**Background**

Packing lines stack cartons on pallets by hand. A small robot arm on a fixed stand reaches either the lowest layers or the highest, not both. Our customers need an electric telescoping lift column that carries a six-axis palletising arm with a suction gripper. It stands in the narrow gap between conveyor and pallet, with packers working beside it.

**Goals**

- Raise the arm's mounting face by 900 mm, at 100 mm/s, with 1,000 N on it. The lift runs up to 4 minutes in 20.
- Carry cartons of up to 6 kg at 1.5 m/s.
- Reach 1.5 m from the column's axis to the gripper's centre.
- Put cartons down within 5 mm of their place.
- Hold every axis still when power fails or the stop is pressed.

**Constraints**

- Lowered, the arm's mounting face lies at most 850 mm above the floor.
- The foot fits a floor area 250 mm square and uses the four M10 anchors already set there on a 180 mm square.
- Raised and at rest, the column survives 3,000 N m of bending, as when a pallet knocks it.
- Total mass is at most 85 kg, so that it can be placed with a light hoist.
- Other tools must fit: ISO 9409-1-50-4-M6.
- The site gives 24 V DC for the lift, 48 V DC at 30 A for the arm, and 0.6 bar of vacuum through a 4 mm hose. Cabinets and safety relays stand outside.
- The hall is dry, with cardboard dust. The column meets IP4X.
- No cable or hose may hang outside the arm, where cartons and sleeves would catch it.
- Volume is 1,000 sets a year. Manufacturing cost is at most €9,000 a set.

---

## What the numbers ask

The arm will weigh about 38 kg. With 6 kg in the gripper that puts 430 N on the lift, well inside 1,000 N. Stretched out, it bends the column with about 290 N m. The knock of 3,000 N m is ten times that, so it sizes the guides. The 850 mm limit against 900 mm of stroke settles the stages.

## Choices that shape the layout

| Question | Chosen | Rejected, and why |
|---|---|---|
| Stages | Three profiles, each moving one slides 450 mm in the next | Two profiles: 900 mm of travel plus 200 mm of overlap is already 1,100 mm high. Four: one more profile and slider joint to pay for, and more play |
| Moving both stages | One screw, and a chain that ties the stages together | Two screws with two motors: a second drive and brake, kept in step by control |
| Turning the screw | Worm gear, 16.5:1 | Motor straight on the screw: about 10 N m at 150 rpm, a far bigger motor |
| Guides | Greased plastic sliders with picked shims | Rails and carriages: they need machined seats along every profile |
| Joint gears | Strain wave, hollow | Planetary: 5 arcmin of backlash is 2.5 mm at the gripper |

## Fitting 900 mm of stroke into 755 mm

The profiles are 163, 145 and 127 mm square and about 657 mm long. Fully out, each joint keeps 199 mm of overlap, with the slider rows 158 mm apart. At 3,000 N m a row takes 3,000 / 0.158 = 19 kN. In a knock square to a face, two corner sliders at 45° share it, 13.4 kN each, or 23 N/mm² on a 15 x 40 mm pad with ramped ends. The corners lead this into the planes of the walls. The face sliders stop turning.

Taken as a plain tube with 5 mm walls, without its thick corners, the slimmest profile sees about 3,000 N m / 95 cm³ = 32 N/mm².

Extrusions scatter by up to 0.39 mm a side. A film shim behind each slider, picked by the gauged gap, leaves 0.03 to 0.08 mm of play without milling the profiles.

## One motor for two stages

The screw hangs from the inner stage into a nut on the middle one. A chain loop on the middle stage is tied to the inner and to the outer stage, so both joints open equally. The screw moves at 50 mm/s and carries 2 x (1,000 + 137) + 93 = 2,367 N, taken as 2,400; 137 and 93 N are stage weights.

- **Motor:** 2,400 N on a 20 mm lead is 7.6 N m, about 10.3 with friction. Behind the worm that is 0.81 N m at 2,475 rpm, or 210 W. A flat 240 W motor at 20% duty lies under the head.
- **Screw:** at full stroke some 480 mm of it is in compression. With a 15.5 mm core it buckles near 25 kN; the peak is 4.8 kN.
- **Chain:** 06B-1 carries 1,230 N, and 2,450 N at peak, against 8.9 kN breaking load.
- **Brake:** a 20 mm lead runs back under load. Without friction the load asks 0.46 N m of the motor shaft; the brake holds 0.6.
- **Lowering:** it returns up to 57 W, which a resistor on the controller's bracket burns.

## An arm in three joint sizes

Upper arm and forearm are 820 and 790 mm between axes, and the hand adds 145 mm. Six different joints would suit the loads best, but three sizes share tools, boards and purchase lots, which the cost aim needs.

| Axis | Worst need | Lasting / peak torque | Motor, ratio |
|---|---|---|---|
| Base | 290 N m of tilt; its bearing takes 480 | 330 / 480 N m | 950 W, 120 |
| Shoulder | 290 N m | 330 / 480 N m | 950 W, 120 |
| Elbow | about 120 N m | 140 / 217 N m | 520 W, 120 |
| Wrists | 6 kg x 0.29 m = 17 N m with the carton's centre 100 mm beyond the cups, about 24 with the hand | 31 / 70 N m | 180 W, 100 |

The shoulder's lasting power is 330 N m x 2.1 rad/s / 0.75 = 920 W, within its motor's rating. Its brake holds 5 N m x 120 = 600 N m, twice the need.

## Keeping cables and hose inside

Each rotor shaft is hollow. A thin steel duct, fixed to the output, keeps the harness off the spinning shaft. Its bore is 21, 17 or 13 mm. Loose cores run through it because they twist better than a jacketed cable, and a loop over each board but the last gives the length that a turn takes up. The hose is clamped only at its ends, so that its twist spreads along the links.

## Holding a carton

Four 32 mm cups seal on 31 mm, and at 0.6 bar hold 4 x 45 = 181 N. With a load, the controller keeps the tool to 2 m/s and 2.3 m/s². At a friction of 0.5 that asks 6 x 9.81 + 6 x 2.3 / 0.5 = 86 N.

## Materials and processes at 1,000 sets

| Pieces | Material | Process, and what it asks |
|---|---|---|
| Profiles | Aluminium 6063-T6 | Extruded; the outer and inner ones have their M10 channels in the section |
| Head, end plate | Aluminium A380 | Die-cast; draft and even walls |
| Sliders | Acetal | Moulded, used as moulded |
| Shims | PET film | Die-cut in graded thicknesses |
| Base plate | Steel S355 | Laser-cut, countersunk |
| Carrier | Aluminium 6063-T6 | Extruded, then milled for chain and axles |
| Arm housings, tubes | Aluminium A356 | Sand-cast with cores, machined at the seats; the tubes are also turned outside |
| Rotor shafts | Steel C45 | Turned, seats ground |
| Worm | Steel 16MnCr5 | Turned, case-hardened |
| Caps, mouth frames | ABS | Moulded |

Die-cast arm housings would be lighter on labour, but their hollows are wider than their openings and need sand cores. The tubes are cast because their taper joins two joint sizes in one piece. A straight tube would need an adapter at one end.

Motors, reducers, brakes, bearings, lead screw, worm wheel, chain, encoders, seals, sockets and cups are bought.

## Building and servicing it

1. Gauge the gaps, pick the shims, and press the lower sliders onto the inner and middle profiles. Build the worm gear, screw, carrier, chain and rods as one drive, and lower it into the inner profile. Fit the head.
2. Nest the inner profile in the middle one and fit the upper sliders and frame. Then nest both in the outer profile.
3. Fit the outer profile's sliders and frame, then end plate, base plate and arm plate.
4. Build each joint's motor round its shaft, so that every press onto it stands on a shaft end. Put it into the reducer, then into its housing.
5. Join the arm, threading harness and then hose as each joint is fitted, close the caps, and bolt the foot on with four M10 screws.

Seven snap-on caps open the arm for service. With its cable and hose unplugged, four bolts release it from the column.

## Check against the brief

| Target | Verdict |
|---|---|
| 900 mm, 100 mm/s, 1,000 N, 4 minutes in 20 | Met by calculation for a centred load: 210 W of 240 W. The stretched arm with 6 kg asks less than the rated 2,400 N: 1,230 N for weight and about 830 N for slider friction at 0.08. Heating to be tested |
| 6 kg at 1.5 m/s | Met by calculation: 2 m/s, 86 of 181 N; grip on dusty card to be tested |
| Packers beside it | Missed; it is not safe, and not to be released yet: the arm or its carton can strike them, and the lift can crush a hand. Before release it needs safety laser scanners on every open side, as pallet and conveyor block the view of a single one, that stop arm and lift through the safety relays before anyone comes within reach; their fields follow from the measured stopping time, and cost floor area or output. The model doesn't have these scanners yet |
| 1.5 m reach | Met: 1.75 m |
| Within 5 mm | To be tested; at full reach slider play alone gives up to 1.8 mm in height and 3 mm sideways, either way |
| Holding without power | Met by calculation: a brake on each driven axis. Lift 0.6 against 0.46 N m at the motor; at the joints, shoulder 600 against 290, elbow 240 against 120, wrists 32 against 24 N m; the base carries no weight about its axis |
| Mounting face at 850 mm | Met: 755 mm |
| Floor area, anchors | Met: 200 mm square, anchors on 180 mm |
| 3,000 N m at rest | To be tested; 23 N/mm² on the pads, or up to 32 in a knock across the corners. The base plate's bending has to be worked out first: the column's screws pull it with about 10 kN each, 24 mm from the anchors |
| 85 kg | Met by estimate: 72 kg |
| 24 V, 48 V at 30 A, 0.6 bar | The lift motor's voltage and the 4 mm vacuum inlet fit. Open: the lift needs 21 A, and the arm counts on 40 A for 2 s. The buyer must confirm both. Without the 21 A, the lift needs a stronger 24 V supply; without the 40 A, the cabinet must hold the arm to 30 A and its speed with 6 kg be worked out anew |
| ISO 9409-1-50-4-M6 | Met: four M6 on 50 mm, 63 mm spigot, 31.5 mm bore, 6 mm pin hole |
| IP4X | To be tested; nominal gaps at the frames are 0.5 to 0.6 mm |
| Nothing loose outside the arm | Met from foot to gripper, but missed beside the column, where the leads up to the foot and the head run loose. They need an energy chain, for which the arm plate has two M6 holes; its bend radius, its fixed end and its room in the narrow gap have to be worked out, and the model doesn't have it yet |
| €9,000 | Not costed; three joint sizes, one lift motor and shimmed sliders serve it, the scanners add to it. Quotes must settle it before release |

Weak spots, of which the last two stay open:

- With a safety of two on their grip, the cups, not the joints, limit the payload.
- The 48 V supply gives 1,440 W and the arm's motors add up to 2,960 W, so the cabinet must share current among the joints.
- Slider friction grows with bending. Moving under 1,400 N m would ask about 5.2 kN at the very top, against a peak of 4.8 kN, so such bending is allowed only lower down, and needs a test with fresh and with old grease.

design.py (build123d, millimetres) builds the pieces and their assembly, and ends with product, the parts list, where each made piece names the folder of its shop programs. Part 1 of 4:

FILE: design.py
"""Three-stage electric lift column (900 mm stroke, 1,000 N, 100 mm/s) with a six-axis palletising arm and a suction gripper."""
import math
from contextlib import contextmanager
from functools import cache
from typing import NamedTuple

from build123d import *


# ---------------------------------------------------------------- Holes, turned outlines, standard parts
UP, DOWN, RIGHT, LEFT, BACK, FRONT = (0, 0, 1), (0, 0, -1), (1, 0, 0), (-1, 0, 0), (0, 1, 0), (0, -1, 0)
ON_PLANE, UNDER_PLANE = (Align.CENTER, Align.CENTER, Align.MIN), (Align.CENTER, Align.CENTER, Align.MAX)
PITCH = {3: 0.5, 4: 0.7, 5: 0.8, 6: 1.0, 8: 1.25, 10: 1.5, 12: 1.0, 20: 1.5}  # M12 and M20 are the fine threads of panel fittings
CORE = {3: 2.5, 4: 3.3, 5: 4.2, 6: 5.0, 8: 6.8, 10: 8.5, 12: 11.0, 20: 18.5}  # tap drills
CLEAR = {3: 3.4, 4: 4.5, 5: 5.5, 6: 6.6, 8: 9.0, 10: 11.0}  # ISO 273 medium
HEAD = {3: 5.5, 4: 7.0, 5: 8.5, 6: 10.0, 8: 13.0, 10: 16.0}  # ISO 4762
KEY = {3: 2.5, 4: 3, 5: 4, 6: 5, 8: 6, 10: 8}
SMALL_KEY = {3: 2, 4: 2.5, 5: 3, 6: 4, 10: 6}  # ISO 7380 and ISO 10642
SUNK_HEAD = 2.24  # ISO 10642, times the thread
BEARINGS = {"626": (6, 19, 6), "3202": (15, 35, 15.9), "6804": (20, 32, 7), "6805": (25, 37, 7), "6806": (30, 42, 7)}  # bore, outside, width
LEAD_IN = 0.5
BOARD_T = 1.6


class Holes(NamedTuple):
    """Like holes: their mouths, the way in, and what is done to them (drill, tap or ream)."""
    points: list
    along: tuple
    d: float
    depth: float
    kind: str = "drill"
    through: bool = True
    sink: float = 0
    counterbore: tuple = ()

    @property
    def drilled(self):
        """Depth of the drill's full diameter."""
        return self.depth + (2 * PITCH[self.d] if self.kind == "tap" and not self.through else 0)


def clearance(points, along, m, depth, sunk=False, counterbore=()):
    return Holes(points, along, CLEAR[m], depth, sink=SUNK_HEAD * m * sunk, counterbore=counterbore)


def tapped(points, along, m, depth, through=False):
    return Holes(points, along, m, depth, "tap", through)


def polar(r, angle):
    return r * math.cos(math.radians(angle)), r * math.sin(math.radians(angle))


def ring(pcd, count, z, start=0):
    return [(*polar(pcd / 2, start + 360 * k / count), z) for k in range(count)]


def corners(x, y):
    return [(x, y), (-x, y), (-x, -y), (x, -y)]


def quarters(x, y):
    return [(x, y), (-y, x), (-x, -y), (y, -x)]


def level(points, z):
    return [(x, y, z) for x, y in points]


def frame(origin, z_dir, x_dir=None):
    return Plane(tuple(origin), x_dir=x_dir and tuple(x_dir), z_dir=tuple(z_dir)).location


def seats(holes, above=0):
    """Where the screws or pins of these holes bear."""
    below = (holes.counterbore[1] if holes.counterbore else 0) - above
    return [frame(Vector(p) + Vector(holes.along) * below, -Vector(holes.along)) for p in holes.points]


def turned(outline, mode=Mode.ADD, at=Location()):
    """Revolves (radius, z) corners about the z of `at`."""
    with BuildSketch(Plane(at * Plane.XZ.location)) as section:
        Polygon(*outline, align=None)
    revolve(section.sketch, Axis(at), mode=mode)


def tube(outside, inside, z0, z1):
    return [(inside / 2, z0), (outside / 2, z0), (outside / 2, z1), (inside / 2, z1)]


def block(x0, x1, y0, y1, z0, z1, mode=Mode.ADD):
    with Locations((x0, y0, z0)):
        Box(x1 - x0, y1 - y0, z1 - z0, align=Align.MIN, mode=mode)


def cut_holes(*patterns):
    for h in patterns:
        r = h.d / 2
        mouth = [(h.sink / 2, 1), (h.sink / 2, 0), (r, r - h.sink / 2)] if h.sink else [(r, 1 if h.through else 0)]
        if h.counterbore:
            mouth = [(h.counterbore[0] / 2, 0), (h.counterbore[0] / 2, -h.counterbore[1]), (r, -h.counterbore[1])]
        pilot = [(CORE[h.d] / 2, -h.depth), (CORE[h.d] / 2, -h.drilled)] if h.drilled > h.depth else []
        point = 0.3 * h.d * (h.kind == "drill" and not h.through)
        with BuildPart(mode=Mode.PRIVATE) as cutter:
            turned([(0, mouth[0][1]), *mouth, (r, -h.depth), *pilot, (0, -h.drilled - point)])
        add([frame(p, -Vector(h.along)) * cutter.part for p in h.points], mode=Mode.SUBTRACT)


def hex_socket(across, top, depth):
    with BuildSketch(Plane.XY.offset(top)) as socket:
        RegularPolygon(across / 2, 6, major_radius=False)
    extrude(socket.sketch, -depth, mode=Mode.SUBTRACT)


def shank(m, length):
    return [(0, -length), (0.4 * m, -length), (m / 2, 0.1 * m - length)]


@cache
def make_cap_screw(m, length):
    with BuildPart() as screw:
        turned([*shank(m, length), (m / 2, 0), (HEAD[m] / 2, 0), (HEAD[m] / 2, 0.9 * m), (HEAD[m] / 2 - 0.1 * m, m), (0, m)])
        hex_socket(KEY[m], m, 0.55 * m)
    return screw.part


@cache
def make_sunk_screw(m, length):
    with BuildPart() as screw:
        turned([*shank(m, length), (m / 2, (1 - SUNK_HEAD) * m / 2), (SUNK_HEAD * m / 2, 0), (0, 0)])
        hex_socket(SMALL_KEY[m], 0, 0.44 * m)
    return screw.part


@cache
def make_button_screw(m, length):
    with BuildPart() as screw:
        turned([*shank(m, length), (m / 2, 0), (0.95 * m, 0), (0.95 * m, 0.08 * m), (0.85 * m, 0.24 * m), (0.4 * m, 0.55 * m), (0, 0.55 * m)])
        hex_socket(SMALL_KEY[m], 0.55 * m, 0.33 * m)
    return screw.part


@cache
def make_dowel(d, length):
    with BuildPart() as dowel:
        turned([(0, 0), (0.4 * d, 0), (d / 2, 0.1 * d), (d / 2, length - 0.1 * d), (0.4 * d, length), (0, length)])
    return dowel.part


@cache
def make_round(outside, inside, length):
    """Tubes, rings, bushes and magnets, standing on z = 0."""
    with BuildPart() as piece:
        turned(tube(outside, inside, 0, length))
    return piece.part


@cache
def make_bearing_ring(name, outer):
    bore, outside, width = BEARINGS[name]
    race = bore + 0.32 * (outside - bore)
    with BuildPart() as piece:
        if outer:
            shield, land = race / 2 + 0.05, outside / 2 - 0.16 * (outside - bore)
            turned([(shield, 0.3), (land, 0.3), (land, 0), (outside / 2, 0), (outside / 2, width), (land, width), (land, width - 0.3), (shield, width - 0.3)])
        else:
            turned(tube(race, bore, 0, width))
    return piece.part


SPACER_STUD = 5


@cache
def make_hex_spacer(length):
    """M3 spacer, stud below z = 0 and tapped at the top."""
    with BuildPart() as spacer:
        with BuildSketch():
            RegularPolygon(2.5, 6, major_radius=False)
        extrude(amount=length)
        Cylinder(1.5, SPACER_STUD, align=UNDER_PLANE)
        with Locations((0, 0, length)):
            Cylinder(1.5, 7, align=UNDER_PLANE, mode=Mode.SUBTRACT)
    return spacer.part


# ---------------------------------------------------------------- Column: heights are those of the closed column
STROKE, CLOSED = 900, 730
TRAVEL = STROKE / 2  # of each stage
OUT = 247
BASE_W, BASE_T, END_T, HEAD_H, FRAME_T, ARM_PLATE_T = 200, 10, 15, 43, 6, 15
TOP_PLATE_T, BUFFER_D, BUFFER_T = 6, 10, 3
Z_OUTER = BASE_T + END_T
Z_HEAD = BASE_T + CLOSED - HEAD_H
Z_ARM = BASE_T + CLOSED + ARM_PLATE_T


class Stage(NamedTuple):
    width: float
    corner: float  # chamfer
    blend: float
    length: float
    plate_t: float = 0  # of the plate under it
    slider_at: float = 0  # from the middle of each face


OUTER, MIDDLE, INNER = Stage(163, 5, 1.5, 658), Stage(145, 13, 3, 656, 6, 44), Stage(127, 13, 3, 656, 4, 26)
Z_MIDDLE = Z_OUTER + BUFFER_T + MIDDLE.plate_t
Z_INNER = Z_MIDDLE + BUFFER_T + INNER.plate_t
# The corner sliders lead the bending (3,000 N m at rest) into the planes of the walls; those on the faces stop turning
# A shim behind each slider takes up the scatter of the extrusions, 0.39 a side at worst: it is picked by the gauged gap
#   from grades up to 0.8 in steps of 0.025, which leaves 0.03 to 0.08 of play; the middle grade is drawn
SLIDER_GAP, SLIDER_PLAY, SHIM_T, SLIDER_W, SLIDER_L, HOLLOW_CORNER = 3.5, 0.05, 0.4, 24, 40, 18
CORNER_GAP = (2 * SLIDER_GAP + MIDDLE.corner - HOLLOW_CORNER) / math.sqrt(2)
SLIDER_T, CORNER_SLIDER_T = SLIDER_GAP - SHIM_T - SLIDER_PLAY / 2, CORNER_GAP - SHIM_T - SLIDER_PLAY / 2
CORNER_FOOT_W, CORNER_MOUTH_W, SHIM_INSET, SHIM_PLAY = 15, 23.6, 0.2, 0.2
SLIDER_PEG_D, SLIDER_PEG_L, SLIDER_PEG_STEP, SLIDER_LIP, SLIDER_Z = 6, 4, 20, 3, 22
SLIDER_PEGS = [(0, end * SLIDER_PEG_STEP / 2) for end in (-1, 1)]
LIP_W, LIP_FLANK, LIP_REACH, CORNER_LIP_REACH = 13, 35, 2.6, 1.3  # a mouth slider's lip is a dovetail, on which its shim hangs
BOTTOM_BOLTS, TOP_BOLTS = corners(73, 73), corners(50.5, 50.5)  # M10 on 146 and 101 mm squares
BOLT_THREAD = 28
FRAME_SCREWS = {OUTER: quarters(76.5, 63), MIDDLE: corners(61.5, 61.5)}
PLATE_SCREWS = {MIDDLE: FRAME_SCREWS[MIDDLE], INNER: corners(39, 56)}
BUFFERS = [(50, 50), (-50, 50), (50, -50)]
DRAFT = 1

SCREW_X, SCREW_Y, SCREW_D, SCREW_LEAD, SCREW_JOURNAL = -28, -20, 20, 20, 15
MODULE, WHEEL_TEETH, WHEEL_W, BACKLASH = 1.25, 33, 12, 0.2
WORM_STARTS, WORM_LEAD, WORM_PITCH_D, GEAR_CENTRES = 2, 8, 14, 28
WORM_Y, Z_WORM = SCREW_Y + GEAR_CENTRES, 658
GEAR_FACE_X, GEAR_H = -1.5, 75
Z_GEAR = Z_HEAD - GEAR_H
CHAIN_X, CHAIN_Y, CHAIN_PITCH, CHAIN_SPAN, SPROCKET_TEETH = 9, -8, 9.525, 55, 14  # ISO 606 06B-1; span in pitches
ROLLER_D, CHAIN_H, CHAIN_INSIDE, CHAIN_W = 6.35, 8.2, 5.72, 13.2
CHAIN_R = CHAIN_PITCH / 2 / math.sin(math.pi / SPROCKET_TEETH)
Z_SPROCKETS = (62, 62 + CHAIN_SPAN * CHAIN_PITCH)
ROD_W, ROD_OFFSET, ROD_SOCKET, ANCHOR_H = 16, 35, 2, 20  # the outer rod stands in a socket of the end plate, and both rods in a groove of their anchors
INNER_ROD, OUTER_ROD = (CHAIN_X, CHAIN_Y - ROD_OFFSET), (CHAIN_X, CHAIN_Y + ROD_OFFSET)
ANCHOR_LINKS = (24, 30)  # pitches from the lower sprocket to the outer and the inner anchor; each pin is the upper one of an outer link
Z_OUTER_ANCHOR = Z_SPROCKETS[0] + ANCHOR_LINKS[0] * CHAIN_PITCH + OUT
Z_INNER_ANCHOR = Z_SPROCKETS[0] + ANCHOR_LINKS[1] * CHAIN_PITCH - OUT
INNER_ROD_L = Z_HEAD - Z_INNER_ANCHOR - ANCHOR_H / 2 + ROD_SOCKET
OUTER_ROD_L = Z_OUTER_ANCHOR - ANCHOR_H / 2 - Z_OUTER + 2 * ROD_SOCKET
CARRIER_L, NUT_D, NUT_L, NUT_FLANGE, NUT_FLANGE_T = 572, 30, 40, 42, 8
Z_NUT = Z_MIDDLE + CARRIER_L
NUT_SCREWS = [(SCREW_X + x, SCREW_Y + y) for x, y in corners(15.5, 15.5)]
Z_STOP_RING = Z_NUT - NUT_L - TRAVEL


@cache
def stage_outline(stage, grow=0):
    with BuildSketch() as outline:
        Rectangle(stage.width + 2 * grow, stage.width + 2 * grow)
        chamfer(outline.vertices(), stage.corner + grow * (2 - math.sqrt(2)))
        fillet(outline.vertices(), max(stage.blend + grow, 1))
    return outline.sketch


@cache
def stage_hollow(stage):
    """The bore of a profile: it clears the next one by the slider gap, and leaves metal round the corner channels."""
    with BuildSketch() as hollow:
        if stage is INNER:
            half = stage.width / 2 - 5
            corner = [(half, 42), (44, 42), (33, 53), (33, half)]
            Polygon(*[(sx * x, sy * y) for sx, sy in corners(1, 1) for x, y in corner[::sx * sy]], align=None)
            fillet(hollow.vertices(), 2.5)
        else:
            guest = MIDDLE if stage is OUTER else INNER
            Rectangle(guest.width + 2 * SLIDER_GAP, guest.width + 2 * SLIDER_GAP)
            chamfer(hollow.vertices(), HOLLOW_CORNER)
            fillet(hollow.vertices(), 2)
    return hollow.sketch


@cache
def profile_section(stage):
    outline, hollow = stage_outline(stage), stage_hollow(stage)
    with BuildSketch() as section:
        add(outline)
        add(hollow, mode=Mode.SUBTRACT)
        if stage is not MIDDLE:
            with Locations(*(BOTTOM_BOLTS if stage is OUTER else TOP_BOLTS)):
                Circle(CORE[10] / 2, mode=Mode.SUBTRACT)
    return section.sketch


def slider_places(guest, half, z):
    """Two on each face, `half` from the axis; local z points outward and local y up."""
    return [Rot(0, 0, 90 * k) * frame((half, side * guest.slider_at, z), RIGHT, BACK) for k in range(4) for side in (-1, 1)]


def corner_places(width, corner, z):
    """One on each chamfer of a square."""
    return [Rot(0, 0, 45 + 90 * k) * frame(((width - corner) / math.sqrt(2), 0, z), RIGHT, BACK) for k in range(4)]


def profile_holes(stage):
    if stage is INNER:
        holes = [tapped(level(TOP_BOLTS, stage.length), DOWN, 10, BOLT_THREAD), tapped(level(PLATE_SCREWS[INNER], stage.length), DOWN, 4, 14)]
    else:
        holes = [tapped(level(FRAME_SCREWS[stage], stage.length), DOWN, 3, 8)]
    if stage is OUTER:
        return holes + [tapped(level(BOTTOM_BOLTS, 0), UP, 10, BOLT_THREAD)]
    holes.append(tapped(level(PLATE_SCREWS[stage], 0), UP, 4, 14))
    for face, way in enumerate(quarters(-1, 0)):
        pegs = [(*quarters(stage.width / 2, side * stage.slider_at)[face], SLIDER_Z + end * SLIDER_PEG_STEP / 2) for side, end in corners(1, 1)]
        holes.append(Holes(pegs, (*way, 0), SLIDER_PEG_D, 6))
    return holes + [Holes([tuple(at.position)], tuple(-Axis(at).direction), SLIDER_PEG_D, 7, through=stage is INNER) for at in corner_places(stage.width, stage.corner, SLIDER_Z)]


def make_profile(stage):
    section = profile_section(stage)
    with BuildPart() as profile:
        extrude(section, stage.length)
        cut_holes(*profile_holes(stage))
    return profile.part


BASE_ANCHORS = corners(90, 90)
BASE_SMALL_HOLES = corners(93, 35) + corners(93, 70)
BASE_BOLT_HOLES = clearance(level(BOTTOM_BOLTS, 0), UP, 10, BASE_T, sunk=True)
BASE_HOLES = [Holes(level(BASE_SMALL_HOLES, BASE_T), DOWN, CLEAR[6], BASE_T), BASE_BOLT_HOLES]


@cache
def base_plate_outline():
    with BuildSketch() as outline:
        RectangleRounded(BASE_W, BASE_W, 3)
        with Locations(*BASE_ANCHORS):
            Circle(CLEAR[10] / 2, mode=Mode.SUBTRACT)
    return outline.sketch


def make_plate(outline, thickness, holes=()):
    with BuildPart() as plate:
        extrude(outline, thickness)
        cut_holes(*holes)
    return plate.part


def make_base_plate():
    return make_plate(base_plate_outline(), BASE_T, BASE_HOLES)


END_DECK, END_RIM, END_RIB, END_NOTCH_W, END_NOTCH_H = 4, 4, 3, 7, 2
END_NOTCHES = {FRONT: (-45, -28, 28), RIGHT: (-45, -28, 28), BACK: (48, 23, -7, -38, -56), LEFT: (-45, -28, 28)}
END_RIBS = (-44, 0, 44)
END_ROD_SEAT = 7  # the rod's screw bears this far above the underside


def make_end_plate():
    """Die casting: a ribbed deck, open underneath, with drain notches in its rim."""
    outline, pocket = stage_outline(OUTER), stage_outline(OUTER, -END_RIM)
    under = END_T - END_DECK
    with BuildPart() as hollow:
        extrude(pocket, under, taper=3)
        with Locations(*BOTTOM_BOLTS):
            Cone(10, 10.6, under, align=ON_PLANE, mode=Mode.SUBTRACT)
        with Locations(OUTER_ROD):
            Cone(12.4, 13, under, align=ON_PLANE, mode=Mode.SUBTRACT)
        for plane in (Plane.XZ, Plane.YZ):
            with BuildSketch(plane):
                with Locations(*[(at, END_NOTCH_H) for at in END_RIBS]):
                    Polygon((-END_RIB / 2 + 0.5, 0), (END_RIB / 2 - 0.5, 0), (END_RIB / 2, under), (-END_RIB / 2, under), align=None)
            extrude(amount=OUTER.width, both=True, mode=Mode.SUBTRACT)
    with BuildPart() as plate:
        extrude(outline, END_T, taper=DRAFT)
        add(hollow.part, mode=Mode.SUBTRACT)
        with Locations(*BOTTOM_BOLTS):
            Cone(CLEAR[10] / 2 + 0.6, CLEAR[10] / 2, END_T, align=ON_PLANE, mode=Mode.SUBTRACT)
        turned([(0, 0), (6.5, 0), (6.1, END_ROD_SEAT), (3.6, END_ROD_SEAT), (3.3, END_T), (0, END_T)], Mode.SUBTRACT, Pos(OUTER_ROD))
        with BuildSketch(Plane.XY.offset(END_T - ROD_SOCKET)):
            with Locations(OUTER_ROD):
                Rectangle(ROD_W + 0.3, ROD_W + 0.3)
        extrude(amount=ROD_SOCKET, taper=-5, mode=Mode.SUBTRACT)
        for face, places in END_NOTCHES.items():
            with BuildSketch(Plane(Vector(face) * (OUTER.width / 2 - END_RIM - 1), x_dir=(abs(face[1]), abs(face[0]), 0), z_dir=face)):
                with Locations(*[(at, 0) for at in places]):
                    Polygon((-END_NOTCH_W / 2, 0), (-2, -END_NOTCH_H), (2, -END_NOTCH_H), (END_NOTCH_W / 2, 0), (2, END_NOTCH_H), (-2, END_NOTCH_H), align=None)
            extrude(amount=END_RIM + 2, mode=Mode.SUBTRACT)
    return plate.part


FRAME_SKIRT, FRAME_PLAY = 2, 0.5


def frame_holes(stage):
    return clearance(level(FRAME_SCREWS[stage], FRAME_T), DOWN, 3, FRAME_T, sunk=True)


def make_mouth_frame(stage):
    """Closes the mouth of a profile; the ribs under it hold the lips of the mouth sliders."""
    guest = MIDDLE if stage is OUTER else INNER
    outline, relief, opening = stage_outline(stage), stage_outline(stage, -FRAME_SKIRT), stage_outline(guest, FRAME_PLAY + 0.1)
    ribs = [side * guest.slider_at + end * (SLIDER_W / 2 + 1) for side, end in corners(1, 1)]
    with BuildPart() as room:
        extrude(relief, SLIDER_LIP, taper=DRAFT)
        with Locations(*FRAME_SCREWS[stage]):
            Cone(3.4, 3.5, SLIDER_LIP, align=ON_PLANE, mode=Mode.SUBTRACT)
        for plane in (Plane.XZ, Plane.YZ):
            with BuildSketch(plane):
                with Locations(*[(at, 0) for at in ribs]):
                    Polygon((-0.7, 0), (0.7, 0), (0.8, SLIDER_LIP), (-0.8, SLIDER_LIP), align=None)
            extrude(amount=stage.width, both=True, mode=Mode.SUBTRACT)
    with BuildPart() as piece:
        extrude(outline, FRAME_T, taper=DRAFT)
        add(room.part, mode=Mode.SUBTRACT)
        extrude(opening, FRAME_T, taper=DRAFT, mode=Mode.SUBTRACT)
        cut_holes(frame_holes(stage))
    return piece.part


def slider_pad(width, thickness, y0, y1, grease=()):
    """A pad with ramped ends, and a grease pocket at each x of `grease`."""
    with BuildSketch() as pad:
        with Locations((0, (y0 + y1) / 2)):
            Rectangle(width, y1 - y0)
    body = extrude(pad.sketch, thickness, taper=DRAFT)
    chamfer(body.edges().group_by(Axis.Z)[-1].filter_by(Axis.X), round(0.3 * thickness, 1))
    for x in grease:
        with BuildSketch(Plane.XY.offset(thickness - 0.6)) as pocket:
            with Locations((x, (y0 + y1) / 2)):
                SlotOverall(26, 2.3, rotation=90)
        extrude(pocket.sketch, 0.6, taper=-10, mode=Mode.SUBTRACT)


def slider_peg(at, tight=0.08):
    """Its grip only holds the slider until the profiles are nested; then the wall opposite shuts it in."""
    peg = (SLIDER_PEG_D + tight) / 2
    turned([(peg, 0), (peg, 1.2 - SLIDER_PEG_L), (peg - 0.4, -SLIDER_PEG_L), (1.6, -SLIDER_PEG_L), (1.5, 0)], at=Pos(at))


@cache
def lip_outline(grow=0):
    with BuildSketch() as lip:
        with Locations((0, -grow)):
            Trapezoid(LIP_W + 4 * grow, SLIDER_LIP + 2 * grow, 90 - LIP_FLANK, align=(Align.CENTER, Align.MIN))
    return lip.sketch


def make_foot_slider():
    with BuildPart() as slider:
        slider_pad(SLIDER_W, SLIDER_T, -SLIDER_L / 2, SLIDER_L / 2, (-7, 7))
        slider_peg(SLIDER_PEGS[0])
        slider_peg(SLIDER_PEGS[1], -0.3)  # keeps it from turning
    return slider.part


def make_mouth_slider():
    lip = lip_outline()
    with BuildPart() as slider:
        slider_pad(SLIDER_W, SLIDER_T, -SLIDER_L, SLIDER_LIP, (-7, 7))
        extrude(lip, -SHIM_T - LIP_REACH, taper=DRAFT)
    return slider.part


def make_foot_corner_slider():
    with BuildPart() as slider:
        slider_pad(CORNER_FOOT_W, CORNER_SLIDER_T, -SLIDER_L / 2, SLIDER_L / 2)
        slider_peg((0, 0))
    return slider.part


def make_mouth_corner_slider():
    """Fills the chamfer of the bore, and hangs on its lip."""
    lip = lip_outline()
    with BuildPart() as slider:
        slider_pad(CORNER_MOUTH_W, CORNER_SLIDER_T, -SLIDER_L, SLIDER_LIP)
        extrude(lip, -SHIM_T - CORNER_LIP_REACH, taper=DRAFT)
    return slider.part


@cache
def foot_shim_outline(corner=False):
    """Threaded on the pegs of its slider."""
    with BuildSketch() as outline:
        RectangleRounded((CORNER_FOOT_W if corner else SLIDER_W) - 2 * SHIM_INSET, SLIDER_L - 2 * SHIM_INSET, 1)
        with Locations(*([(0, 0)] if corner else SLIDER_PEGS)):
            Circle((SLIDER_PEG_D + SHIM_PLAY) / 2, mode=Mode.SUBTRACT)
    return outline.sketch


@cache
def mouth_shim_outline():
    """One shape for faces and corners; its two ears lean over the flanks of the slider's lip."""
    notch = lip_outline(SHIM_PLAY / 2)
    with BuildSketch() as outline:
        with Locations((0, (SLIDER_LIP - SLIDER_L) / 2)):
            RectangleRounded(CORNER_MOUTH_W - 2 * SHIM_INSET, SLIDER_L + SLIDER_LIP - 2 * SHIM_INSET, 1)
        add(notch, mode=Mode.SUBTRACT)
    return outline.sketch


def make_shim(outline):
    return make_plate(outline, SHIM_T)


def stage_plate_holes(stage):
    holes = [clearance(level(PLATE_SCREWS[stage], 0), UP, 4, stage.plate_t, sunk=True)]
    return holes + [clearance(level(NUT_SCREWS, 0), UP, 5, stage.plate_t, sunk=True)] * (stage is MIDDLE)


@cache
def stage_plate_outline(stage):
    outline = stage_outline(stage, -0.2)
    with BuildSketch() as plate:
        add(outline)
        if stage is MIDDLE:  # takes the carrier's tilt and guides the outer rod; the window lets the air through
            with Locations(OUTER_ROD):
                RectangleRounded(ROD_W + 1.5, ROD_W + 1.5, 1, mode=Mode.SUBTRACT)
            with Locations((45, 0)):
                RectangleRounded(20, 50, 6, mode=Mode.SUBTRACT)
        else:  # passes over the carrier, the chain and the outer rod
            with Locations((-11, -3)):
                RectangleRounded(84, 84, 6, mode=Mode.SUBTRACT)
    return plate.sketch


def make_stage_plate(stage):
    return make_plate(stage_plate_outline(stage), stage.plate_t, stage_plate_holes(stage))


# Head with the socket recess and the light
HEAD_WALL, HEAD_SKIRT, HEAD_LIFT, HEAD_PANEL_W, HEAD_PANEL_DEEP = 3.5, 2.6, 0.4, 88, 0.8
RECESS_X, RECESS_W, RECESS_FLOOR, RECESS_WALL, RECESS_BEVEL = 5, 80, 9, 3, 2
HEAD_DRAFT, HEAD_ROOM_DRAFT, HEAD_SCREW_SEAT = 0.7, 1.5, 38
WINDOW_W, WINDOW_H, WINDOW_Z, WINDOW_T, WINDOW_FLANGE = 60, 12, 22, 2.9, 1.2
SOCKET_Z, SOCKET_FLANGE, LIGHT_BAR_T = 26.5, 1.5, 2.5
SOCKETS = {"power": (-25, 14, 14), "signal": (0, 12, 12), "network": (25, 16, 14)}  # y, width, height
PANEL_SCREWS = [(-12.5, 37), (12.5, 37), (-35, 15), (35, 15)]  # y, z
PANEL_T, PANEL_W, PANEL_Z = 2.5, RECESS_W - 1.6, (RECESS_FLOOR + 2, HEAD_H - 0.5)
PANEL_HOLES = tapped([(RECESS_X, y, z) for y, z in PANEL_SCREWS], LEFT, 3, 4.5, through=True)
LOCK_SCREW = (-12.5, 15)  # y, z
LOCK_HOLES = PANEL_HOLES._replace(points=[(RECESS_X, *LOCK_SCREW)])


@cache
def head_recess():
    """What the slide forms: the recess with its bevelled mouth, and the socket openings in its back wall."""
    with BuildPart() as recess:
        with BuildSketch(Plane.YZ.offset(RECESS_X)):
            with Locations((0, RECESS_FLOOR + 1 + 20)):
                RectangleRounded(RECESS_W - 1, 40, 3)
        extrude(amount=INNER.width / 2 - RECESS_BEVEL - RECESS_X, taper=-DRAFT)
        for length, taper in ((RECESS_BEVEL + 0.2, -45), (OUTER.width / 2, -DRAFT)):
            extrude(recess.faces().sort_by(Axis.X)[-1], length, taper=taper)
        for y, width, height in SOCKETS.values():
            with BuildSketch(Plane.YZ.offset(RECESS_X)):
                with Locations((y, SOCKET_Z)):
                    RectangleRounded(width + 1.2, height + 1.2, 1)
            extrude(amount=-RECESS_WALL - 2, taper=3)
    return recess.part


@cache
def head_window():
    with BuildPart() as window:
        with BuildSketch(Plane.XZ.offset(INNER.width / 2 - 6)):
            with Locations((0, WINDOW_Z)):
                SlotOverall(WINDOW_W, WINDOW_H)
        extrude(amount=OUTER.width / 2)
    return window.part


@cache
def head_room():
    """What the core forms: the seat of the top plate, the hollow above it and the holes of bolts and screws."""
    seat, half = stage_outline(INNER, -HEAD_SKIRT), INNER.width / 2 - HEAD_WALL
    with BuildSketch() as hollow:
        corner = [(half, 42), (42, 42), (42, 50), (33, 50), (33, half)]
        Polygon(*[(sx * x, sy * y) for sx, sy in corners(1, 1) for x, y in corner[::sx * sy]], align=None)
        fillet(hollow.vertices(), 2.5)
    with BuildPart() as room:
        extrude(Pos(0, 0, TOP_PLATE_T) * hollow.sketch, HEAD_H - HEAD_WALL - TOP_PLATE_T, taper=HEAD_ROOM_DRAFT)
        with BuildSketch(Plane.XY.offset(TOP_PLATE_T)):
            with Locations((RECESS_X - RECESS_WALL, 0)):
                RectangleRounded(100, RECESS_W + 2 * RECESS_WALL, 3, align=(Align.MIN, Align.CENTER))
        extrude(amount=HEAD_H, taper=-HEAD_ROOM_DRAFT, mode=Mode.SUBTRACT)
        extrude(seat, TOP_PLATE_T, taper=2)
        with Locations(*level(PLATE_SCREWS[INNER], TOP_PLATE_T)):
            Cone(3.6, 3.1, HEAD_SCREW_SEAT - HEAD_WALL - TOP_PLATE_T, align=ON_PLANE)
        with Locations(*TOP_BOLTS):
            Cone(CLEAR[10] / 2 + 0.9, CLEAR[10] / 2, HEAD_H, align=ON_PLANE)
    return room.part


HEAD_SCREW_HOLES = clearance(level(PLATE_SCREWS[INNER], HEAD_H), DOWN, 4, HEAD_H - HEAD_SCREW_SEAT + HEAD_WALL + 0.5, counterbore=(8, HEAD_H - HEAD_SCREW_SEAT))


@cache
def head_casting():
    outline, room, recess, window = stage_outline(INNER), head_room(), head_recess(), head_window()
    with BuildPart() as head:
        extrude(Pos(0, 0, HEAD_LIFT) * outline, HEAD_H - HEAD_LIFT, taper=HEAD_DRAFT)
        for turn in (90, 180, 270):  # the faces lie a little behind the corner posts
            with BuildSketch(Rot(0, 0, turn) * Pos(INNER.width / 2 - HEAD_PANEL_DEEP, 0) * Rot(0, -HEAD_DRAFT, 0) * Pos(0, 0, -1)):
                Polygon((0, -HEAD_PANEL_W / 2), (2, -HEAD_PANEL_W / 2 - 3), (2, HEAD_PANEL_W / 2 + 3), (0, HEAD_PANEL_W / 2), align=None)
            extrude(amount=HEAD_H + 3, mode=Mode.SUBTRACT)
        add([room, recess, window], mode=Mode.SUBTRACT)
    return head.part


def make_head():
    casting = head_casting()
    with BuildPart() as head:
        add(casting)
        cut_holes(HEAD_SCREW_HOLES, PANEL_HOLES, LOCK_HOLES)
    return head.part


def make_light_window():
    """Lies on its flange; the lens points to +z."""
    with BuildPart() as window:
        with BuildSketch():
            SlotOverall(WINDOW_W + 3, WINDOW_H + 3)
        extrude(amount=-WINDOW_FLANGE, taper=2)
        with BuildSketch():
            SlotOverall(WINDOW_W - 0.1, WINDOW_H - 0.1)
        extrude(amount=WINDOW_T, taper=1)
    return window.part


def make_light_bar():
    with BuildPart() as bar:
        Box(50, 8, LIGHT_BAR_T, align=UNDER_PLANE)
    return bar.part


def make_socket_panel():
    """Lies on its back; x across the recess, y up the head."""
    low, high = PANEL_Z
    with BuildPart() as panel:
        with BuildSketch():
            with Locations((0, (low + high) / 2)):
                RectangleRounded(PANEL_W, high - low, 3)
        extrude(amount=SOCKET_FLANGE + PANEL_T, taper=DRAFT)
        for y, width, height in SOCKETS.values():
            turned([(10.2, PANEL_T), (11.6, PANEL_T), (11.4, 8), (10.4, 8)] if width < 16 else [(10.8, PANEL_T), (12.2, PANEL_T), (12, 8), (11, 8)], at=Pos(y, SOCKET_Z))
            with BuildSketch():
                with Locations((y, SOCKET_Z)):
                    Rectangle(width + 4.4, height + 4.4)
            extrude(amount=SOCKET_FLANGE, mode=Mode.SUBTRACT)
            with BuildSketch():
                with Locations((y, SOCKET_Z)):
                    Rectangle(width + 0.3, height + 0.3)
            extrude(amount=SOCKET_FLANGE + PANEL_T, mode=Mode.SUBTRACT)
        with Locations(*PANEL_SCREWS, LOCK_SCREW):
            Cone(CLEAR[3] / 2 + 0.1, CLEAR[3] / 2, SOCKET_FLANGE + PANEL_T, align=ON_PLANE, mode=Mode.SUBTRACT)
    return panel.part


LOCK_W, LOCK_Y, LOCK_T, LOCK_L, LOCK_SLOT, LOCK_RIB_W, LOCK_POST_D, LOCK_FLOOR = 72, (10.2, 33), 3, 31, 9, 60, 9.6, 2
LOCK_POST = Pos(-LOCK_SCREW[0], LOCK_SCREW[1])


def lock_post_room():
    floor = LOCK_L - LOCK_FLOOR
    return LOCK_POST * make_turned([(0, 0), (3.35, 0), (3, floor), (CLEAR[3] / 2, floor), (CLEAR[3] / 2, LOCK_L), (0, LOCK_L)])


def make_cable_lock():
    """Lies on its outer face; post and rib point at the panel."""
    (low, high), room = LOCK_Y, lock_post_room()
    with BuildPart() as lock:
        with BuildSketch():
            with Locations((0, (low + high) / 2)):
                RectangleRounded(LOCK_W, high - low, 2)
            with Locations(*[(y, SOCKET_Z + LOCK_SLOT) for y, _, _ in SOCKETS.values()]):
                SlotCenterToCenter(2 * LOCK_SLOT, LOCK_SLOT, rotation=90, mode=Mode.SUBTRACT)
        extrude(amount=LOCK_T, taper=DRAFT)
        with BuildSketch():
            with Locations((0, low + 0.3)):
                Rectangle(LOCK_RIB_W, 2.8, align=(Align.CENTER, Align.MIN))
        extrude(amount=LOCK_L, taper=DRAFT)
        with Locations(LOCK_POST):
            Cone(LOCK_POST_D / 2 - 0.1, LOCK_POST_D / 2 - 0.55, LOCK_L, align=ON_PLANE)
        add(room, mode=Mode.SUBTRACT)
    return lock.part


SOCKET_DEEP = 14


def make_socket(name):
    """Panel socket; its flange is clamped between the head and the panel."""
    _, width, height = SOCKETS[name]
    with BuildPart() as socket:
        block(-width / 2, width / 2, -height / 2, height / 2, -SOCKET_DEEP, 5)
        Box(width + 4, height + 4, SOCKET_FLANGE, align=ON_PLANE)
        with BuildSketch(Plane.XY.offset(5)):
            if name == "network":
                Rectangle(11.9, 8.4)  # IEC 60603-7 (RJ45)
            else:
                step = 4.2 if name == "power" else 3.4
                with GridLocations(step, step, 3, 2 if name == "power" else 3):
                    Rectangle(step - 0.8, step - 0.8)
        extrude(amount=-9, mode=Mode.SUBTRACT)
    return socket.part


ARM_PLATE_R, FOOT_PCD = 134, 200  # 264 mm over the rounded corners
FOOT_PIN_D, FOOT_PIN_OUT, FOOT_PIN_ANGLE = 8, 9, 20  # a round and a relieved pin place the foot
FOOT_PINS = ring(FOOT_PCD, 2, 0, FOOT_PIN_ANGLE)
ARM_PLATE_BOLT_HOLES = clearance(level(TOP_BOLTS, ARM_PLATE_T), DOWN, 10, ARM_PLATE_T, sunk=True)
ARM_PLATE_HOLES = [ARM_PLATE_BOLT_HOLES, Holes([(x, y, ARM_PLATE_T) for x, y, _ in FOOT_PINS], DOWN, FOOT_PIN_D, ARM_PLATE_T, "ream"),
                   tapped(ring(FOOT_PCD, 4, ARM_PLATE_T, 45) + ring(210, 6, ARM_PLATE_T), DOWN, 10, ARM_PLATE_T, through=True),
                   tapped(ring(170, 4, ARM_PLATE_T), DOWN, 8, ARM_PLATE_T, through=True),
                   tapped([(119, y, ARM_PLATE_T) for y in (-14, 14)], DOWN, 6, ARM_PLATE_T, through=True)]  # for an energy chain


@cache
def arm_plate_outline():
    with BuildSketch() as outline:
        RegularPolygon(ARM_PLATE_R, 8)
        fillet(outline.vertices(), 22)
    return outline.sketch


def make_arm_plate():
    return make_plate(arm_plate_outline(), ARM_PLATE_T, ARM_PLATE_HOLES)


def make_relieved_pin():
    """Narrow along x where it stands out, so that it only stops turning; its shank is p6, for a press fit in H7."""
    pin = make_dowel(FOOT_PIN_D, ARM_PLATE_T + FOOT_PIN_OUT)
    with BuildPart() as relieved:
        add(pin)
        turned(tube(FOOT_PIN_D + 0.02, 0, 1, ARM_PLATE_T))
        with BuildSketch(Plane.XY.offset(ARM_PLATE_T)):
            Circle(FOOT_PIN_D)
            Polygon((3, 0), (1, 4), (-1, 4), (-3, 0), (-1, -4), (1, -4), align=None, mode=Mode.SUBTRACT)
        extrude(amount=FOOT_PIN_OUT, mode=Mode.SUBTRACT)
    return relieved.part


# Top plate and gear housing
GEAR_SCREWS = [(-7.5, -41), (-49, 12), (-8, 14)]
BRACKET_SCREWS = [(x, 45) for x in (-18, 0, 18)]
HALL_PCD, HALL_SPACER = 36, 25
HALL_POSTS = [(SCREW_X + x, SCREW_Y + y) for x, y, _ in ring(HALL_PCD, 2, 0)]
HALL_PLUG = (0, 17)  # from the screw's axis
WIRE_WINDOW, HALL_WINDOW = (-35, 31, 38, 15), (SCREW_X + HALL_PLUG[0], SCREW_Y + HALL_PLUG[1], 16, 9)  # x, y, length, width
TOP_PLATE_HOLES = [clearance(level(GEAR_SCREWS, TOP_PLATE_T), DOWN, 5, TOP_PLATE_T, sunk=True),
                   clearance(level([INNER_ROD], TOP_PLATE_T), DOWN, 6, TOP_PLATE_T, sunk=True),
                   clearance(level(BRACKET_SCREWS, TOP_PLATE_T), DOWN, 3, TOP_PLATE_T, sunk=True),
                   clearance(level(PLATE_SCREWS[INNER], TOP_PLATE_T), DOWN, 4, TOP_PLATE_T),
                   tapped(level(HALL_POSTS, TOP_PLATE_T), DOWN, 3, TOP_PLATE_T, through=True)]


@cache
def top_plate_outline():
    outline = stage_outline(INNER, -HEAD_SKIRT - 0.4)
    with BuildSketch() as plate:
        add(outline)
        for x, y in TOP_BOLTS:
            with Locations((x * 1.1, y * 1.1)):
                SlotCenterToCenter(0.2 * math.hypot(x, y), CLEAR[10] + 0.5, rotation=math.degrees(math.atan2(y, x)), mode=Mode.SUBTRACT)
        for x, y, length, width in (WIRE_WINDOW, HALL_WINDOW):
            with Locations((x, y)):
                SlotOverall(length, width, mode=Mode.SUBTRACT)
    return plate.sketch


def make_top_plate():
    return make_plate(top_plate_outline(), TOP_PLATE_T, TOP_PLATE_HOLES)


def make_window_grommet(window):
    """Its collar stands on z = 0."""
    length, width = window[2:]
    with BuildPart() as grommet:
        for grow, height, mode in ((3, 1, Mode.ADD), (0.3, -TOP_PLATE_T, Mode.ADD), (-2, 1, Mode.SUBTRACT), (-2, -TOP_PLATE_T, Mode.SUBTRACT)):
            with BuildSketch():
                SlotOverall(length + grow, width + grow)
            extrude(amount=height, mode=mode)
    return grommet.part


WHEEL_ROOM_D, WHEEL_ROOM_FLOOR, THRUST_SHOULDER_D, WORM_ROOM_END = 47, 24, 30, -51
MOTOR_D, MOTOR_L, MOTOR_FLANGE_T, MOTOR_PILOT_D, MOTOR_PILOT_L, MOTOR_SHAFT_D, MOTOR_FLAT = 70, 44, 5, 25, 2, 8, 3.5
MOTOR_SCREWS = corners(25, 30)  # y and z from the worm's axis; the one over the wheel stays empty
MOTOR_SCREWS_USED = [p for p in MOTOR_SCREWS if p[0] > 0 or p[1] < 0]
RETAINER_T = 3
RETAINER_SCREWS = [(SCREW_X + x, SCREW_Y + y) for x, y, _ in ring(45, 3, 0, 90)]
GEAR_HOLES = {"top": [tapped(level(GEAR_SCREWS, GEAR_H), DOWN, 5, 12)],
              "bottom": [tapped(level(RETAINER_SCREWS, 0), UP, 4, 10.5)],
              "motor": [tapped([(GEAR_FACE_X, WORM_Y + y, Z_WORM - Z_GEAR + z) for y, z in MOTOR_SCREWS_USED], LEFT, 4, 6.2)]}
ROD_RIB_X = INNER_ROD[0] - ROD_W / 2 - 0.15  # a rib of the housing keeps the inner rod from turning


@cache
def gear_housing_section():
    with BuildSketch() as section:
        Polygon((GEAR_FACE_X, -36), (ROD_RIB_X, -38.5), (ROD_RIB_X, -47), (-36, -47), (-55.5, -28), (-55.5, 22), (-14, 22), (-14, 38), (GEAR_FACE_X, 38), align=None)
        fillet(section.vertices(), 2)
        with Locations((SCREW_X, SCREW_Y)):
            Circle(THRUST_SHOULDER_D / 2, mode=Mode.SUBTRACT)
    return section.sketch


def make_gear_housing():
    section, (_, thrust_d, thrust_w), tip_d = gear_housing_section(), BEARINGS["3202"], BEARINGS["626"][1]
    with BuildPart() as housing:
        extrude(section, GEAR_H)
        turned(tube(WHEEL_ROOM_D, 0, WHEEL_ROOM_FLOOR, GEAR_H), Mode.SUBTRACT, Pos(SCREW_X, SCREW_Y))
        turned([(0, 0), (thrust_d / 2 + LEAD_IN, 0), (thrust_d / 2, LEAD_IN), (thrust_d / 2, thrust_w), (0, thrust_w)], Mode.SUBTRACT, Pos(SCREW_X, SCREW_Y))
        depth = GEAR_FACE_X - WORM_ROOM_END
        pilot, tip, floor = MOTOR_PILOT_D / 2, tip_d / 2, MOTOR_PILOT_L + 0.5
        turned([(0, 0), (pilot + LEAD_IN, 0), (pilot, LEAD_IN), (pilot, floor), (tip + LEAD_IN, floor), (tip, floor + LEAD_IN), (tip, depth), (6, depth), (6, depth + 2), (0, depth + 2)],
               Mode.SUBTRACT, frame((GEAR_FACE_X, WORM_Y, Z_WORM - Z_GEAR), LEFT))
        cut_holes(*[h for side in GEAR_HOLES.values() for h in side])
    return housing.part


RETAINER_HOLES = clearance([(x - SCREW_X, y - SCREW_Y, 0) for x, y in RETAINER_SCREWS], UP, 4, RETAINER_T, sunk=True)


@cache
def retainer_outline():
    with BuildSketch() as outline:
        Circle(22)
        with Locations(*RETAINER_HOLES.points):
            Circle(6.5)
        fillet([v for v in outline.vertices() if abs(math.hypot(v.X, v.Y) - 22) < 0.01 and abs(v.Y) > 0.01], 3)
        Circle(THRUST_SHOULDER_D / 2 - 1, mode=Mode.SUBTRACT)
    return outline.sketch


def make_bearing_retainer():
    return make_plate(retainer_outline(), RETAINER_T, [RETAINER_HOLES])


# Worm, case-hardened and polished, cross-pinned to the motor's shaft; the housing's bore shuts the pin in. z runs from the motor's face toward the tip bearing
WORM_THREAD = (16, 38)
WORM_TIP_D, WORM_ROOT_D = WORM_PITCH_D + 2 * MODULE, WORM_PITCH_D - 2.5 * MODULE
WORM_GAP = WORM_LEAD / WORM_STARTS / 2  # at the pitch line
WORM_HUB, WORM_JOURNAL = (2.6, 12.5), GEAR_FACE_X - WORM_ROOM_END - BEARINGS["626"][2]
WORM_SHOULDER = WORM_JOURNAL - 0.5  # the tip bearing floats, and the motor's bearing takes the thrust
WORM_BORE_L, WORM_PIN, WORM_PIN_L, WORM_PIN_Z = 9, 3, 16, 7
WORM_HUB_D, WORM_NECK_D = 16.5, WORM_ROOT_D - 0.4


def worm_outline():
    hub, neck, tip, journal = WORM_HUB_D / 2, WORM_NECK_D / 2, WORM_TIP_D / 2, BEARINGS["626"][0] / 2
    end = WORM_JOURNAL + BEARINGS["626"][2]
    return [(MOTOR_SHAFT_D / 2, WORM_HUB[0]), (hub, WORM_HUB[0]), (hub, WORM_HUB[1]), (neck, WORM_HUB[1]), (neck, WORM_THREAD[0]), (tip, WORM_THREAD[0]),
            (tip, WORM_THREAD[1]), (4.5, WORM_THREAD[1]), (4.5, WORM_SHOULDER), (journal, WORM_SHOULDER), (journal, end - LEAD_IN), (journal - LEAD_IN, end), (0, end),
            (0, WORM_HUB[0] + WORM_BORE_L), (MOTOR_SHAFT_D / 2, WORM_HUB[0] + WORM_BORE_L)]


WORM_HOLES = Holes([(WORM_HUB_D / 2, 0, WORM_PIN_Z)], LEFT, WORM_PIN, WORM_HUB_D, "ream")


@cache
def make_worm():
    half = lambda d: WORM_GAP / 2 + (d - WORM_PITCH_D) / 2 * math.tan(math.radians(20))
    over = WORM_TIP_D + 0.6
    with BuildPart() as groove:
        with BuildLine() as path:
            Helix(WORM_LEAD, WORM_LEAD, WORM_PITCH_D / 2)
        with BuildSketch(Plane.XZ):
            Polygon((WORM_ROOT_D / 2, -half(WORM_ROOT_D)), (over / 2, -half(over)), (over / 2, half(over)), (WORM_ROOT_D / 2, half(WORM_ROOT_D)), align=None)
        sweep(path=path.line, is_frenet=True)
    middle, step = GEAR_FACE_X - SCREW_X, WORM_LEAD / WORM_STARTS
    with BuildPart() as thread:
        turned(tube(WORM_TIP_D, 0, *WORM_THREAD), at=Rot(0, 0, 100))
        for k in range(-5, 4):
            add(Pos(0, 0, middle + k * step) * groove.part, mode=Mode.SUBTRACT)
    with BuildPart() as worm:
        turned(worm_outline())
        turned(tube(over, 0, *WORM_THREAD), Mode.SUBTRACT)
        add(thread.part)
        cut_holes(WORM_HOLES)
    return worm.part


# Throated wheel of bronze, in grease: 10.3 N m at the rated load press its flanks with 260 N/mm2
WHEEL_PITCH_D, WHEEL_D = WHEEL_TEETH * WORM_LEAD / WORM_STARTS / math.pi, 46
WHEEL_HUB_D, WHEEL_L, KEY_W, KEY_SEAT_W, KEY_L = 26, 18, 5, 4.98, 14  # DIN 6885 key 5 x 5, tight in a P9 seat
KEYWAY_TO = SCREW_JOURNAL / 2 + 2.3
Z_WHEEL = Z_WORM - WHEEL_W / 2
HOB_R = WORM_TIP_D / 2 + 0.25 * MODULE


def wheel_flank(at, z, side):
    """Where a hob of the worm's shape leaves a flank, at the radius `at` and `z` from the wheel's middle."""
    angles, deepest = [], math.hypot(GEAR_CENTRES - at, z)
    for r in (deepest + (HOB_R - deepest) * k / 20 for k in range(21)):
        x = GEAR_CENTRES - math.sqrt(r ** 2 - z ** 2)
        half = (WORM_GAP + BACKLASH) / 2 - (r - WORM_PITCH_D / 2) * math.tan(math.radians(20))
        y, across = side * half + WORM_LEAD * math.asin(z / r) / math.tau, math.sqrt(max(at ** 2 - x ** 2, 0))
        angles += [math.atan2(to, x) - 2 * (to - y) / WHEEL_PITCH_D for to in (across, -across)]
    return polar(at, math.degrees(side * max(side * angle for angle in angles)))


@cache
def make_worm_wheel():
    with BuildPart() as gap:
        for z in (k * (WHEEL_W + 0.4) / 6 for k in range(-3, 4)):
            root, over = GEAR_CENTRES - math.sqrt(HOB_R ** 2 - z ** 2) + 0.05, WHEEL_D / 2 + 0.3
            left, right = ([wheel_flank(root + share * (over - root), z, side) for share in (0, 0.15, 0.5, 1)] for side in (1, -1))
            with BuildSketch(Plane.XY.offset(WHEEL_W / 2 + z)):
                with BuildLine():
                    Polyline(left[1], left[0], right[0], right[1])
                    ThreePointArc(*right[1:])
                    Line(right[3], left[3])
                    ThreePointArc(*left[:0:-1])
                make_face()
        loft()
    bore, rim, hub = SCREW_JOURNAL / 2, WHEEL_D / 2, WHEEL_HUB_D / 2
    with BuildPart() as wheel:
        turned([(bore, LEAD_IN), (bore + LEAD_IN, 0), (rim, 0), (rim, WHEEL_W), (hub, WHEEL_W), (hub, WHEEL_L), (bore, WHEEL_L)])
        with Locations((0, 0, WHEEL_W / 2)):
            Torus(GEAR_CENTRES, WORM_PITCH_D / 2 - MODULE, mode=Mode.SUBTRACT)
        add([Rot(0, 0, 360 * (k + 0.5) / WHEEL_TEETH) * gap.part for k in range(WHEEL_TEETH)], mode=Mode.SUBTRACT)
        block(0, KEYWAY_TO, -KEY_W / 2, KEY_W / 2, 0, WHEEL_L, Mode.SUBTRACT)
    return wheel.part


Z_WHEEL_SPACER = Z_GEAR + BEARINGS["3202"][2]
WHEEL_SPACER = tube(21, SCREW_JOURNAL + 0.2, 0, Z_WHEEL - Z_WHEEL_SPACER)
STOP_RING_T = 6
STOP_RING = [(CLEAR[6] / 2, 0), (NUT_D / 2 - 1, 0), (NUT_D / 2 - 1, STOP_RING_T), (CLEAR[6] / 2, STOP_RING_T)]
Z_KEY, Z_LOCK_NUT = Z_WHEEL + 1.5, Z_WHEEL + WHEEL_L


def make_turned(outline):
    with BuildPart() as piece:
        turned(outline)
    return piece.part


def make_key(width=KEY_W):
    """Lies along z, and stands out along x."""
    with BuildPart() as key:
        with BuildSketch(Plane.YZ.offset(SCREW_JOURNAL / 2 - 3)):
            with Locations((0, KEY_L / 2)):
                SlotOverall(KEY_L, width, rotation=90)
        extrude(amount=KEY_W)
    return key.part


def make_lead_screw():
    """Rolled Tr20 x 20 (P4) with its ends machined; z = 0 at the shoulder under the thrust bearing."""
    key, journal, nut = make_key(KEY_SEAT_W), SCREW_JOURNAL / 2 - 0.005, Z_LOCK_NUT - Z_GEAR
    low = Z_STOP_RING - Z_GEAR
    with BuildPart() as screw:
        turned([(0, low + 16), (3, low + 16), (3, low), (SCREW_D / 2, low), (SCREW_D / 2, 0), (journal, 0), (journal, nut - 2.5), (journal - LEAD_IN, nut - 2), (6, nut - 2), (6, nut + 8), (0, nut + 8)])
        add(Pos(0, 0, Z_KEY - Z_GEAR) * key, mode=Mode.SUBTRACT)
    return screw.part


def make_lock_nut():
    with BuildPart() as nut:
        with BuildSketch():
            RegularPolygon(9, 6, major_radius=False)
            Circle(6, mode=Mode.SUBTRACT)
        extrude(amount=6)
    return nut.part


LIFT_NUT_HOLES = clearance([(x - SCREW_X, y - SCREW_Y, NUT_FLANGE_T) for x, y in NUT_SCREWS], DOWN, 5, NUT_FLANGE_T, sunk=True)

def make_lift_nut():
    with BuildPart() as nut:
        with BuildSketch():
            RectangleRounded(NUT_FLANGE + 1, NUT_FLANGE + 1, 6)
        extrude(amount=NUT_FLANGE_T)
        Cylinder(NUT_D / 2 - 0.15, NUT_L, align=UNDER_PLANE)
        Hole(SCREW_D / 2 + 0.05)
        cut_holes(LIFT_NUT_HOLES)
    return nut.part


# Flat motor and brake: z runs back from the motor's face. The rated load asks 0.81 N m at 2,475 rpm, for 4 minutes in 20
LIFT_ROTOR_D, MOTOR_CORNERS_D = 46, 86
LIFT_BRAKE_D, LIFT_BRAKE_L, LIFT_BRAKE_SCREWS, BRAKE_PLATE_T = 44, 14, ((0, 25.5), (0, -25.5)), 1.5


def make_lift_motor():
    with BuildPart() as motor:
        with BuildSketch():
            Rectangle(MOTOR_D, MOTOR_D)
            Circle(MOTOR_CORNERS_D / 2, mode=Mode.INTERSECT)
            with Locations(*MOTOR_SCREWS):
                Circle(CLEAR[4] / 2, mode=Mode.SUBTRACT)
        extrude(amount=MOTOR_FLANGE_T)
        turned([(0, -MOTOR_PILOT_L), (MOTOR_PILOT_D / 2 - 0.02, -MOTOR_PILOT_L), (MOTOR_PILOT_D / 2 - 0.02, 0), (MOTOR_D / 2 - 0.2, 0), (MOTOR_D / 2 - 0.2, MOTOR_L - 1), (MOTOR_D / 2 - 1.2, MOTOR_L), (0, MOTOR_L)])
        turned([(0, -MOTOR_PILOT_L), (4.05, -MOTOR_PILOT_L), (4.05, 11.9), (LIFT_ROTOR_D / 2 + 0.3, 11.9), (LIFT_ROTOR_D / 2 + 0.3, 32.1), (4.05, 32.1), (4.05, MOTOR_L), (0, MOTOR_L)], Mode.SUBTRACT)
        with Locations(*level(LIFT_BRAKE_SCREWS, MOTOR_L)):
            Cylinder(1.5, 6, align=UNDER_PLANE, mode=Mode.SUBTRACT)
    return motor.part


def make_lift_rotor():
    """Cross-drilled for the worm's pin, with a flat for the brake."""
    r, tip, drum = MOTOR_SHAFT_D / 2 - 0.01, 0.4 - WORM_HUB[0] - WORM_BORE_L, LIFT_ROTOR_D / 2
    with BuildPart() as rotor:
        turned([(0, tip), (r - LEAD_IN, tip), (r, tip + LEAD_IN), (r, 12), (drum, 12), (drum, 32), (r, 32), (r, MOTOR_L + 6), (0, MOTOR_L + 6)])
        block(MOTOR_FLAT, 5, -5, 5, MOTOR_L, MOTOR_L + 6, Mode.SUBTRACT)
        cut_holes(Holes([(r, 0, -WORM_PIN_Z)], LEFT, WORM_PIN, MOTOR_SHAFT_D))
    return rotor.part


@cache
def make_brake(outside, length, bore, ears):
    """Spring-applied brake: mounting plate with ears, and the coil body over the friction disc."""
    with BuildPart() as brake:
        with BuildSketch():
            Circle(outside / 2)
            for x, y in ears:
                SlotCenterPoint((x * 0.8, y * 0.8), (x, y), 7)
            with Locations(*ears):
                Circle(CLEAR[3] / 2, mode=Mode.SUBTRACT)
        extrude(amount=BRAKE_PLATE_T)
        Cylinder(outside / 2, length, align=ON_PLANE)
        Hole(bore / 2 + 3)
        turned(tube(outside - 5, 0, BRAKE_PLATE_T, BRAKE_PLATE_T + 2.7), Mode.SUBTRACT)
    return brake.part


@cache
def make_brake_disc(outside, bore):
    r, low = bore / 2, BRAKE_PLATE_T + 0.1
    return make_turned([(r, 0.5), (r + 2.5, 0.5), (r + 2.5, low), (outside / 2 - 3, low), (outside / 2 - 3, low + 2.5), (r + 2.5, low + 2.5), (r + 2.5, 6), (r, 6)])


def make_lift_brake_disc():
    blank = make_brake_disc(LIFT_BRAKE_D, MOTOR_SHAFT_D + 0.02)
    with BuildPart() as disc:
        add(blank)
        block(MOTOR_FLAT + 0.02, 5, -2.5, 2.5, 0.5, 6)
    return disc.part


# Carrier with the nut and the chain
CHEEK_T, CHAIN_ROOM, CARRIER_WEB, CARRIER_W, SPROCKET_ROOM = 8, 15, 4, 26, 27
CARRIER_FACE_X = CHAIN_X + CHAIN_ROOM / 2 + CHEEK_T
AXLE_D, AXLE_L, AXLE_PLAY, TENSION = 12, CHAIN_ROOM + 2 * CHEEK_T - 1, 0.2, 3
AXLE_RUN_D = AXLE_D - 0.025  # both axles run in sintered bushes, whose bores close to H7 as they are pressed in
TENSION_SCREWS = [(CHAIN_X + side * (CHAIN_ROOM + CHEEK_T) / 2, CHAIN_Y) for side in (-1, 1)]
AXLE_Z = [z - Z_MIDDLE for z in Z_SPROCKETS]
Z_MAGNET = 600
MAGNET_ARM_T, MAGNET_ARM_SCREWS = 3, (CHAIN_Y - 8.5, CHAIN_Y + 8.5)
CARRIER_HOLES = [tapped(level(NUT_SCREWS, CARRIER_L), DOWN, 5, 14), tapped(level(NUT_SCREWS, 0), UP, 5, 18),
                 Holes(level(TENSION_SCREWS, CARRIER_L), DOWN, CLEAR[4], 14),
                 tapped([(CARRIER_FACE_X, y, Z_MAGNET - Z_MIDDLE) for y in MAGNET_ARM_SCREWS], LEFT, 3, CHEEK_T + 0.5, through=True)]
AXLE_DEPTH = CHAIN_ROOM + 2 * CHEEK_T
SLOT_DEPTH = AXLE_DEPTH + 1


@cache
def carrier_section():
    with BuildSketch() as section:
        with Locations((SCREW_X, SCREW_Y)):
            Circle(NUT_D / 2 + 3.5)
        with Locations(*NUT_SCREWS):
            Circle(5.5)
        with Locations((CHAIN_X, CHAIN_Y)):
            RectangleRounded(AXLE_DEPTH, CARRIER_W, 1)
        with Locations((-9, CHAIN_Y - 5)):
            Rectangle(8, 16)
        with Locations((CHAIN_X, CHAIN_Y)):
            RectangleRounded(CHAIN_ROOM, CARRIER_W - 2 * CARRIER_WEB, 1.5, mode=Mode.SUBTRACT)
        with Locations((SCREW_X, SCREW_Y)):
            Circle(NUT_D / 2, mode=Mode.SUBTRACT)
    return section.sketch


def make_carrier():
    section = carrier_section()
    with BuildPart() as carrier:
        extrude(section, CARRIER_L)
        with BuildSketch(Plane.XZ.offset(-CHAIN_Y)):
            for low, high in ((-10, AXLE_Z[0] + SPROCKET_ROOM), (AXLE_Z[1] - SPROCKET_ROOM, CARRIER_L + 10)):
                with Locations((CHAIN_X, (low + high) / 2)):
                    RectangleRounded(CHAIN_ROOM + 0.2, high - low, 4.5)
        extrude(amount=CARRIER_W, both=True, mode=Mode.SUBTRACT)
        with BuildSketch(Plane.YZ.offset(CARRIER_FACE_X)):
            with Locations((CHAIN_Y, AXLE_Z[0])):
                Circle(AXLE_D / 2)
        extrude(amount=-AXLE_DEPTH, mode=Mode.SUBTRACT)
        with BuildSketch(Plane.YZ.offset(CARRIER_FACE_X)):
            with Locations((CHAIN_Y, AXLE_Z[1])):
                SlotCenterToCenter(2 * TENSION, AXLE_D + AXLE_PLAY, rotation=90)
        extrude(amount=-SLOT_DEPTH, mode=Mode.SUBTRACT)
        cut_holes(*CARRIER_HOLES)
    return carrier.part


AXLE = [(0, -AXLE_L / 2), (AXLE_RUN_D / 2 - LEAD_IN, -AXLE_L / 2), (AXLE_RUN_D / 2, LEAD_IN - AXLE_L / 2), (AXLE_RUN_D / 2, AXLE_L / 2 - LEAD_IN), (AXLE_RUN_D / 2 - LEAD_IN, AXLE_L / 2), (0, AXLE_L / 2)]
AXLE_HOLES = tapped([(AXLE_D / 2, 0, x - CHAIN_X) for x, _ in TENSION_SCREWS], LEFT, 4, AXLE_D, through=True)


def make_tension_axle():
    """Two screws through its ends draw it up, and tension the chain."""
    with BuildPart() as axle:
        turned(AXLE)
        cut_holes(AXLE_HOLES)
    return axle.part


SPROCKET_T, SPROCKET_HUB_D, SPROCKET_L, BUSH_D, SPROCKET_TIP_D = 5.2, 24, 14, 16, 46.5


@cache
def sprocket_teeth():
    seat, step = ROLLER_D / 2 + 0.1, 360 / SPROCKET_TEETH
    with BuildSketch() as teeth:
        with BuildLine():
            for k in range(SPROCKET_TEETH):
                around = lambda angle: Vector(polar(CHAIN_R, k * step)) + Vector(polar(seat, k * step + angle))
                tip = lambda share: polar(SPROCKET_TIP_D / 2, (k + share) * step)
                Line(tip(-0.44), around(-118))
                ThreePointArc(around(-118), around(180), around(118))
                Polyline(around(118), tip(0.44), tip(0.56))
        make_face()
    return teeth.sketch
